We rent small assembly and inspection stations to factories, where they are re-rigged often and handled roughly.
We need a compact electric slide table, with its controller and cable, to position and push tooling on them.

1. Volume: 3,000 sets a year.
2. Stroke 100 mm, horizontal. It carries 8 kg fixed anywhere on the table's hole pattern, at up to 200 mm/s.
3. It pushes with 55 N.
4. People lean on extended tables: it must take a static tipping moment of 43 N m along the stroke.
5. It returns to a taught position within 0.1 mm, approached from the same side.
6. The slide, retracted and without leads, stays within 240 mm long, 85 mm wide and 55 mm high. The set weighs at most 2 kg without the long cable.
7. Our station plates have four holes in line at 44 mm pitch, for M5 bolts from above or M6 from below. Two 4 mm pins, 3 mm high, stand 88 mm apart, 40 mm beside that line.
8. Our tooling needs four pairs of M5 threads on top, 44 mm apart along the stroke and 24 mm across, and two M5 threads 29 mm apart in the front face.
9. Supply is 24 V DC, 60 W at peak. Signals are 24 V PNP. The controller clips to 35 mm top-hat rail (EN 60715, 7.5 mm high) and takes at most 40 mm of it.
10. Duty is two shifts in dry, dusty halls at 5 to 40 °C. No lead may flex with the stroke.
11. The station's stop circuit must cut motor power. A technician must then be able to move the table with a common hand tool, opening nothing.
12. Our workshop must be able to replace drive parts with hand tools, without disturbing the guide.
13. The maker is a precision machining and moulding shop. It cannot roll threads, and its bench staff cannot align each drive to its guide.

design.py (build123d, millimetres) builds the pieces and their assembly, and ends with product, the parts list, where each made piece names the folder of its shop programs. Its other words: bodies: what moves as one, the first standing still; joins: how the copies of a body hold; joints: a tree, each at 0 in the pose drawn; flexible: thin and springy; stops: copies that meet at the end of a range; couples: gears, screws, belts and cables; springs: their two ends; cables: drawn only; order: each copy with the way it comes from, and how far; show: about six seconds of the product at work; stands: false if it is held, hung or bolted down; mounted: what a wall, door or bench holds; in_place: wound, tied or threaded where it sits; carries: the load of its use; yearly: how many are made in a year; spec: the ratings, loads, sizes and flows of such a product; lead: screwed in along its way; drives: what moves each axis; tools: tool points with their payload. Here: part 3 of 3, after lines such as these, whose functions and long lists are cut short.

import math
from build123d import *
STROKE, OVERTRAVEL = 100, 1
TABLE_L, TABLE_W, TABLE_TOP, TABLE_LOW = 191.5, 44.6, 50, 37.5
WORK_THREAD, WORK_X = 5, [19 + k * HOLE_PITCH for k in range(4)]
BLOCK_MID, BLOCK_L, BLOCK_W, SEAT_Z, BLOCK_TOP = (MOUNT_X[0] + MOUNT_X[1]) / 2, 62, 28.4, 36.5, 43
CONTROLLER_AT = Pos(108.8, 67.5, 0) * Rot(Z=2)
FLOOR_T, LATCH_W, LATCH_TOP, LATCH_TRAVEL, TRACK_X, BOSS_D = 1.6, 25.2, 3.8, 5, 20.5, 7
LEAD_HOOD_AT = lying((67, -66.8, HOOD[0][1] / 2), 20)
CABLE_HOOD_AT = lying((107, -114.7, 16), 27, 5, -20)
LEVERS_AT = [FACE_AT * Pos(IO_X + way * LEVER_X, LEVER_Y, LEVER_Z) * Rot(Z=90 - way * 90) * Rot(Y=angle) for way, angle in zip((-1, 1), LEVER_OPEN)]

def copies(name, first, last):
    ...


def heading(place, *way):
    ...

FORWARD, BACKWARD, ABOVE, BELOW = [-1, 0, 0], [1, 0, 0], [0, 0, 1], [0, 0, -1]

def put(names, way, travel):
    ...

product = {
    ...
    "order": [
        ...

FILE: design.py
        put("Pulley cover-1", BACKWARD, 20), put(copies("Cover screw", 4, 5), BACKWARD, 25), put("Grommet-1", BACKWARD, 20),  # grommet and hood are threaded on the leads before the socket is crimped
        put("Lead socket-1", ABOVE, 30), put("Hood-1", heading(LEAD_HOOD_AT, 0, 0, 1), 25),
        {"group": "controller", "steps": [
            {"put": ["Controller base-1"]},
            {"group": "board", "steps": [{"put": ["Controller board-1"]}, put(["IO header-1", "Serial jack-1", "Encoder header-1", "Motor header-1", "Power header-1"], heading(CONTROLLER_AT, 0, -1, 0), 15)]},
            put("@board", ABOVE, 15), put("Controller case-1", ABOVE, 80), put("Face sheet-1", ABOVE, 15),
            *[put(f"IO header lever-{k + 1}", heading(place, 0, 0, 1), 15) for k, place in enumerate(LEVERS_AT)],  # they come on the header, and pass the window shut
            put(["Power plug-1", "Power plug buttons-1"], ABOVE, 15),
            {"group": "adapter", "steps": [{"put": ["Rail adapter-1"]}, {"put": ["Rail latch-1"], "path": [heading(CONTROLLER_AT, LATCH_TRAVEL, 0, 0), [0, 0, 15]]}, put("Latch spring-1", ABOVE, 15)]},
            put("@adapter", BELOW, 15), put(copies("Web screw", 1, 2), BELOW, 15), put(copies("Adapter screw", 1, 2), ABOVE, 15)]},
        put("@controller", ABOVE, 50),
        put("Cable plug-1", ABOVE, 30), put("Hood-2", heading(CABLE_HOOD_AT, 0, 0, 1), 25),
        put("Cable sleeve-1", ABOVE, 20), put("Encoder plug-1", ABOVE, 20), put("Motor plug-1", ABOVE, 20), {"put": ["Cable tie-1"], "in_place": "tied"},
    ],
    "show": [{"move": {"stroke": STROKE}, "seconds": 1.5}, {"move": {"stroke": 60}, "seconds": 1}, {"move": {"stroke": 80}, "seconds": 1, "steady": True}, {"move": {"stroke": 30}, "seconds": 1.2}, {"move": {"stroke": 0}, "seconds": 1.2}],
    "carries": [{"on": ["Table-1"], "newtons": 80}],
    "stands": False,
    "mounted": ["Body-1", "Rail adapter-1"],
    "spec": {"grams": 1800, "volts": 24, "watts": 60, "mates": [["Table-1", "M5"], ["End plate-1", "M5"], ["Body-1", "M6"]],
             # The pushing force, and the static pitch moment of 43 N m as a force over the last pair of holes.
             "loads": [{"on": "End plate-1", "newtons": 55, "way": BACKWARD}, {"on": "Table-1", "newtons": round(43000 / (WORK_X[-1] - BLOCK_MID)), "way": BELOW, "at": [WORK_X[-1], 0, TABLE_TOP]}],
             "work": [{"drive": "motor", "by": "motor", "out": "stroke", "travel": STROKE, "newtons": 55, "rated": 120}]},
}
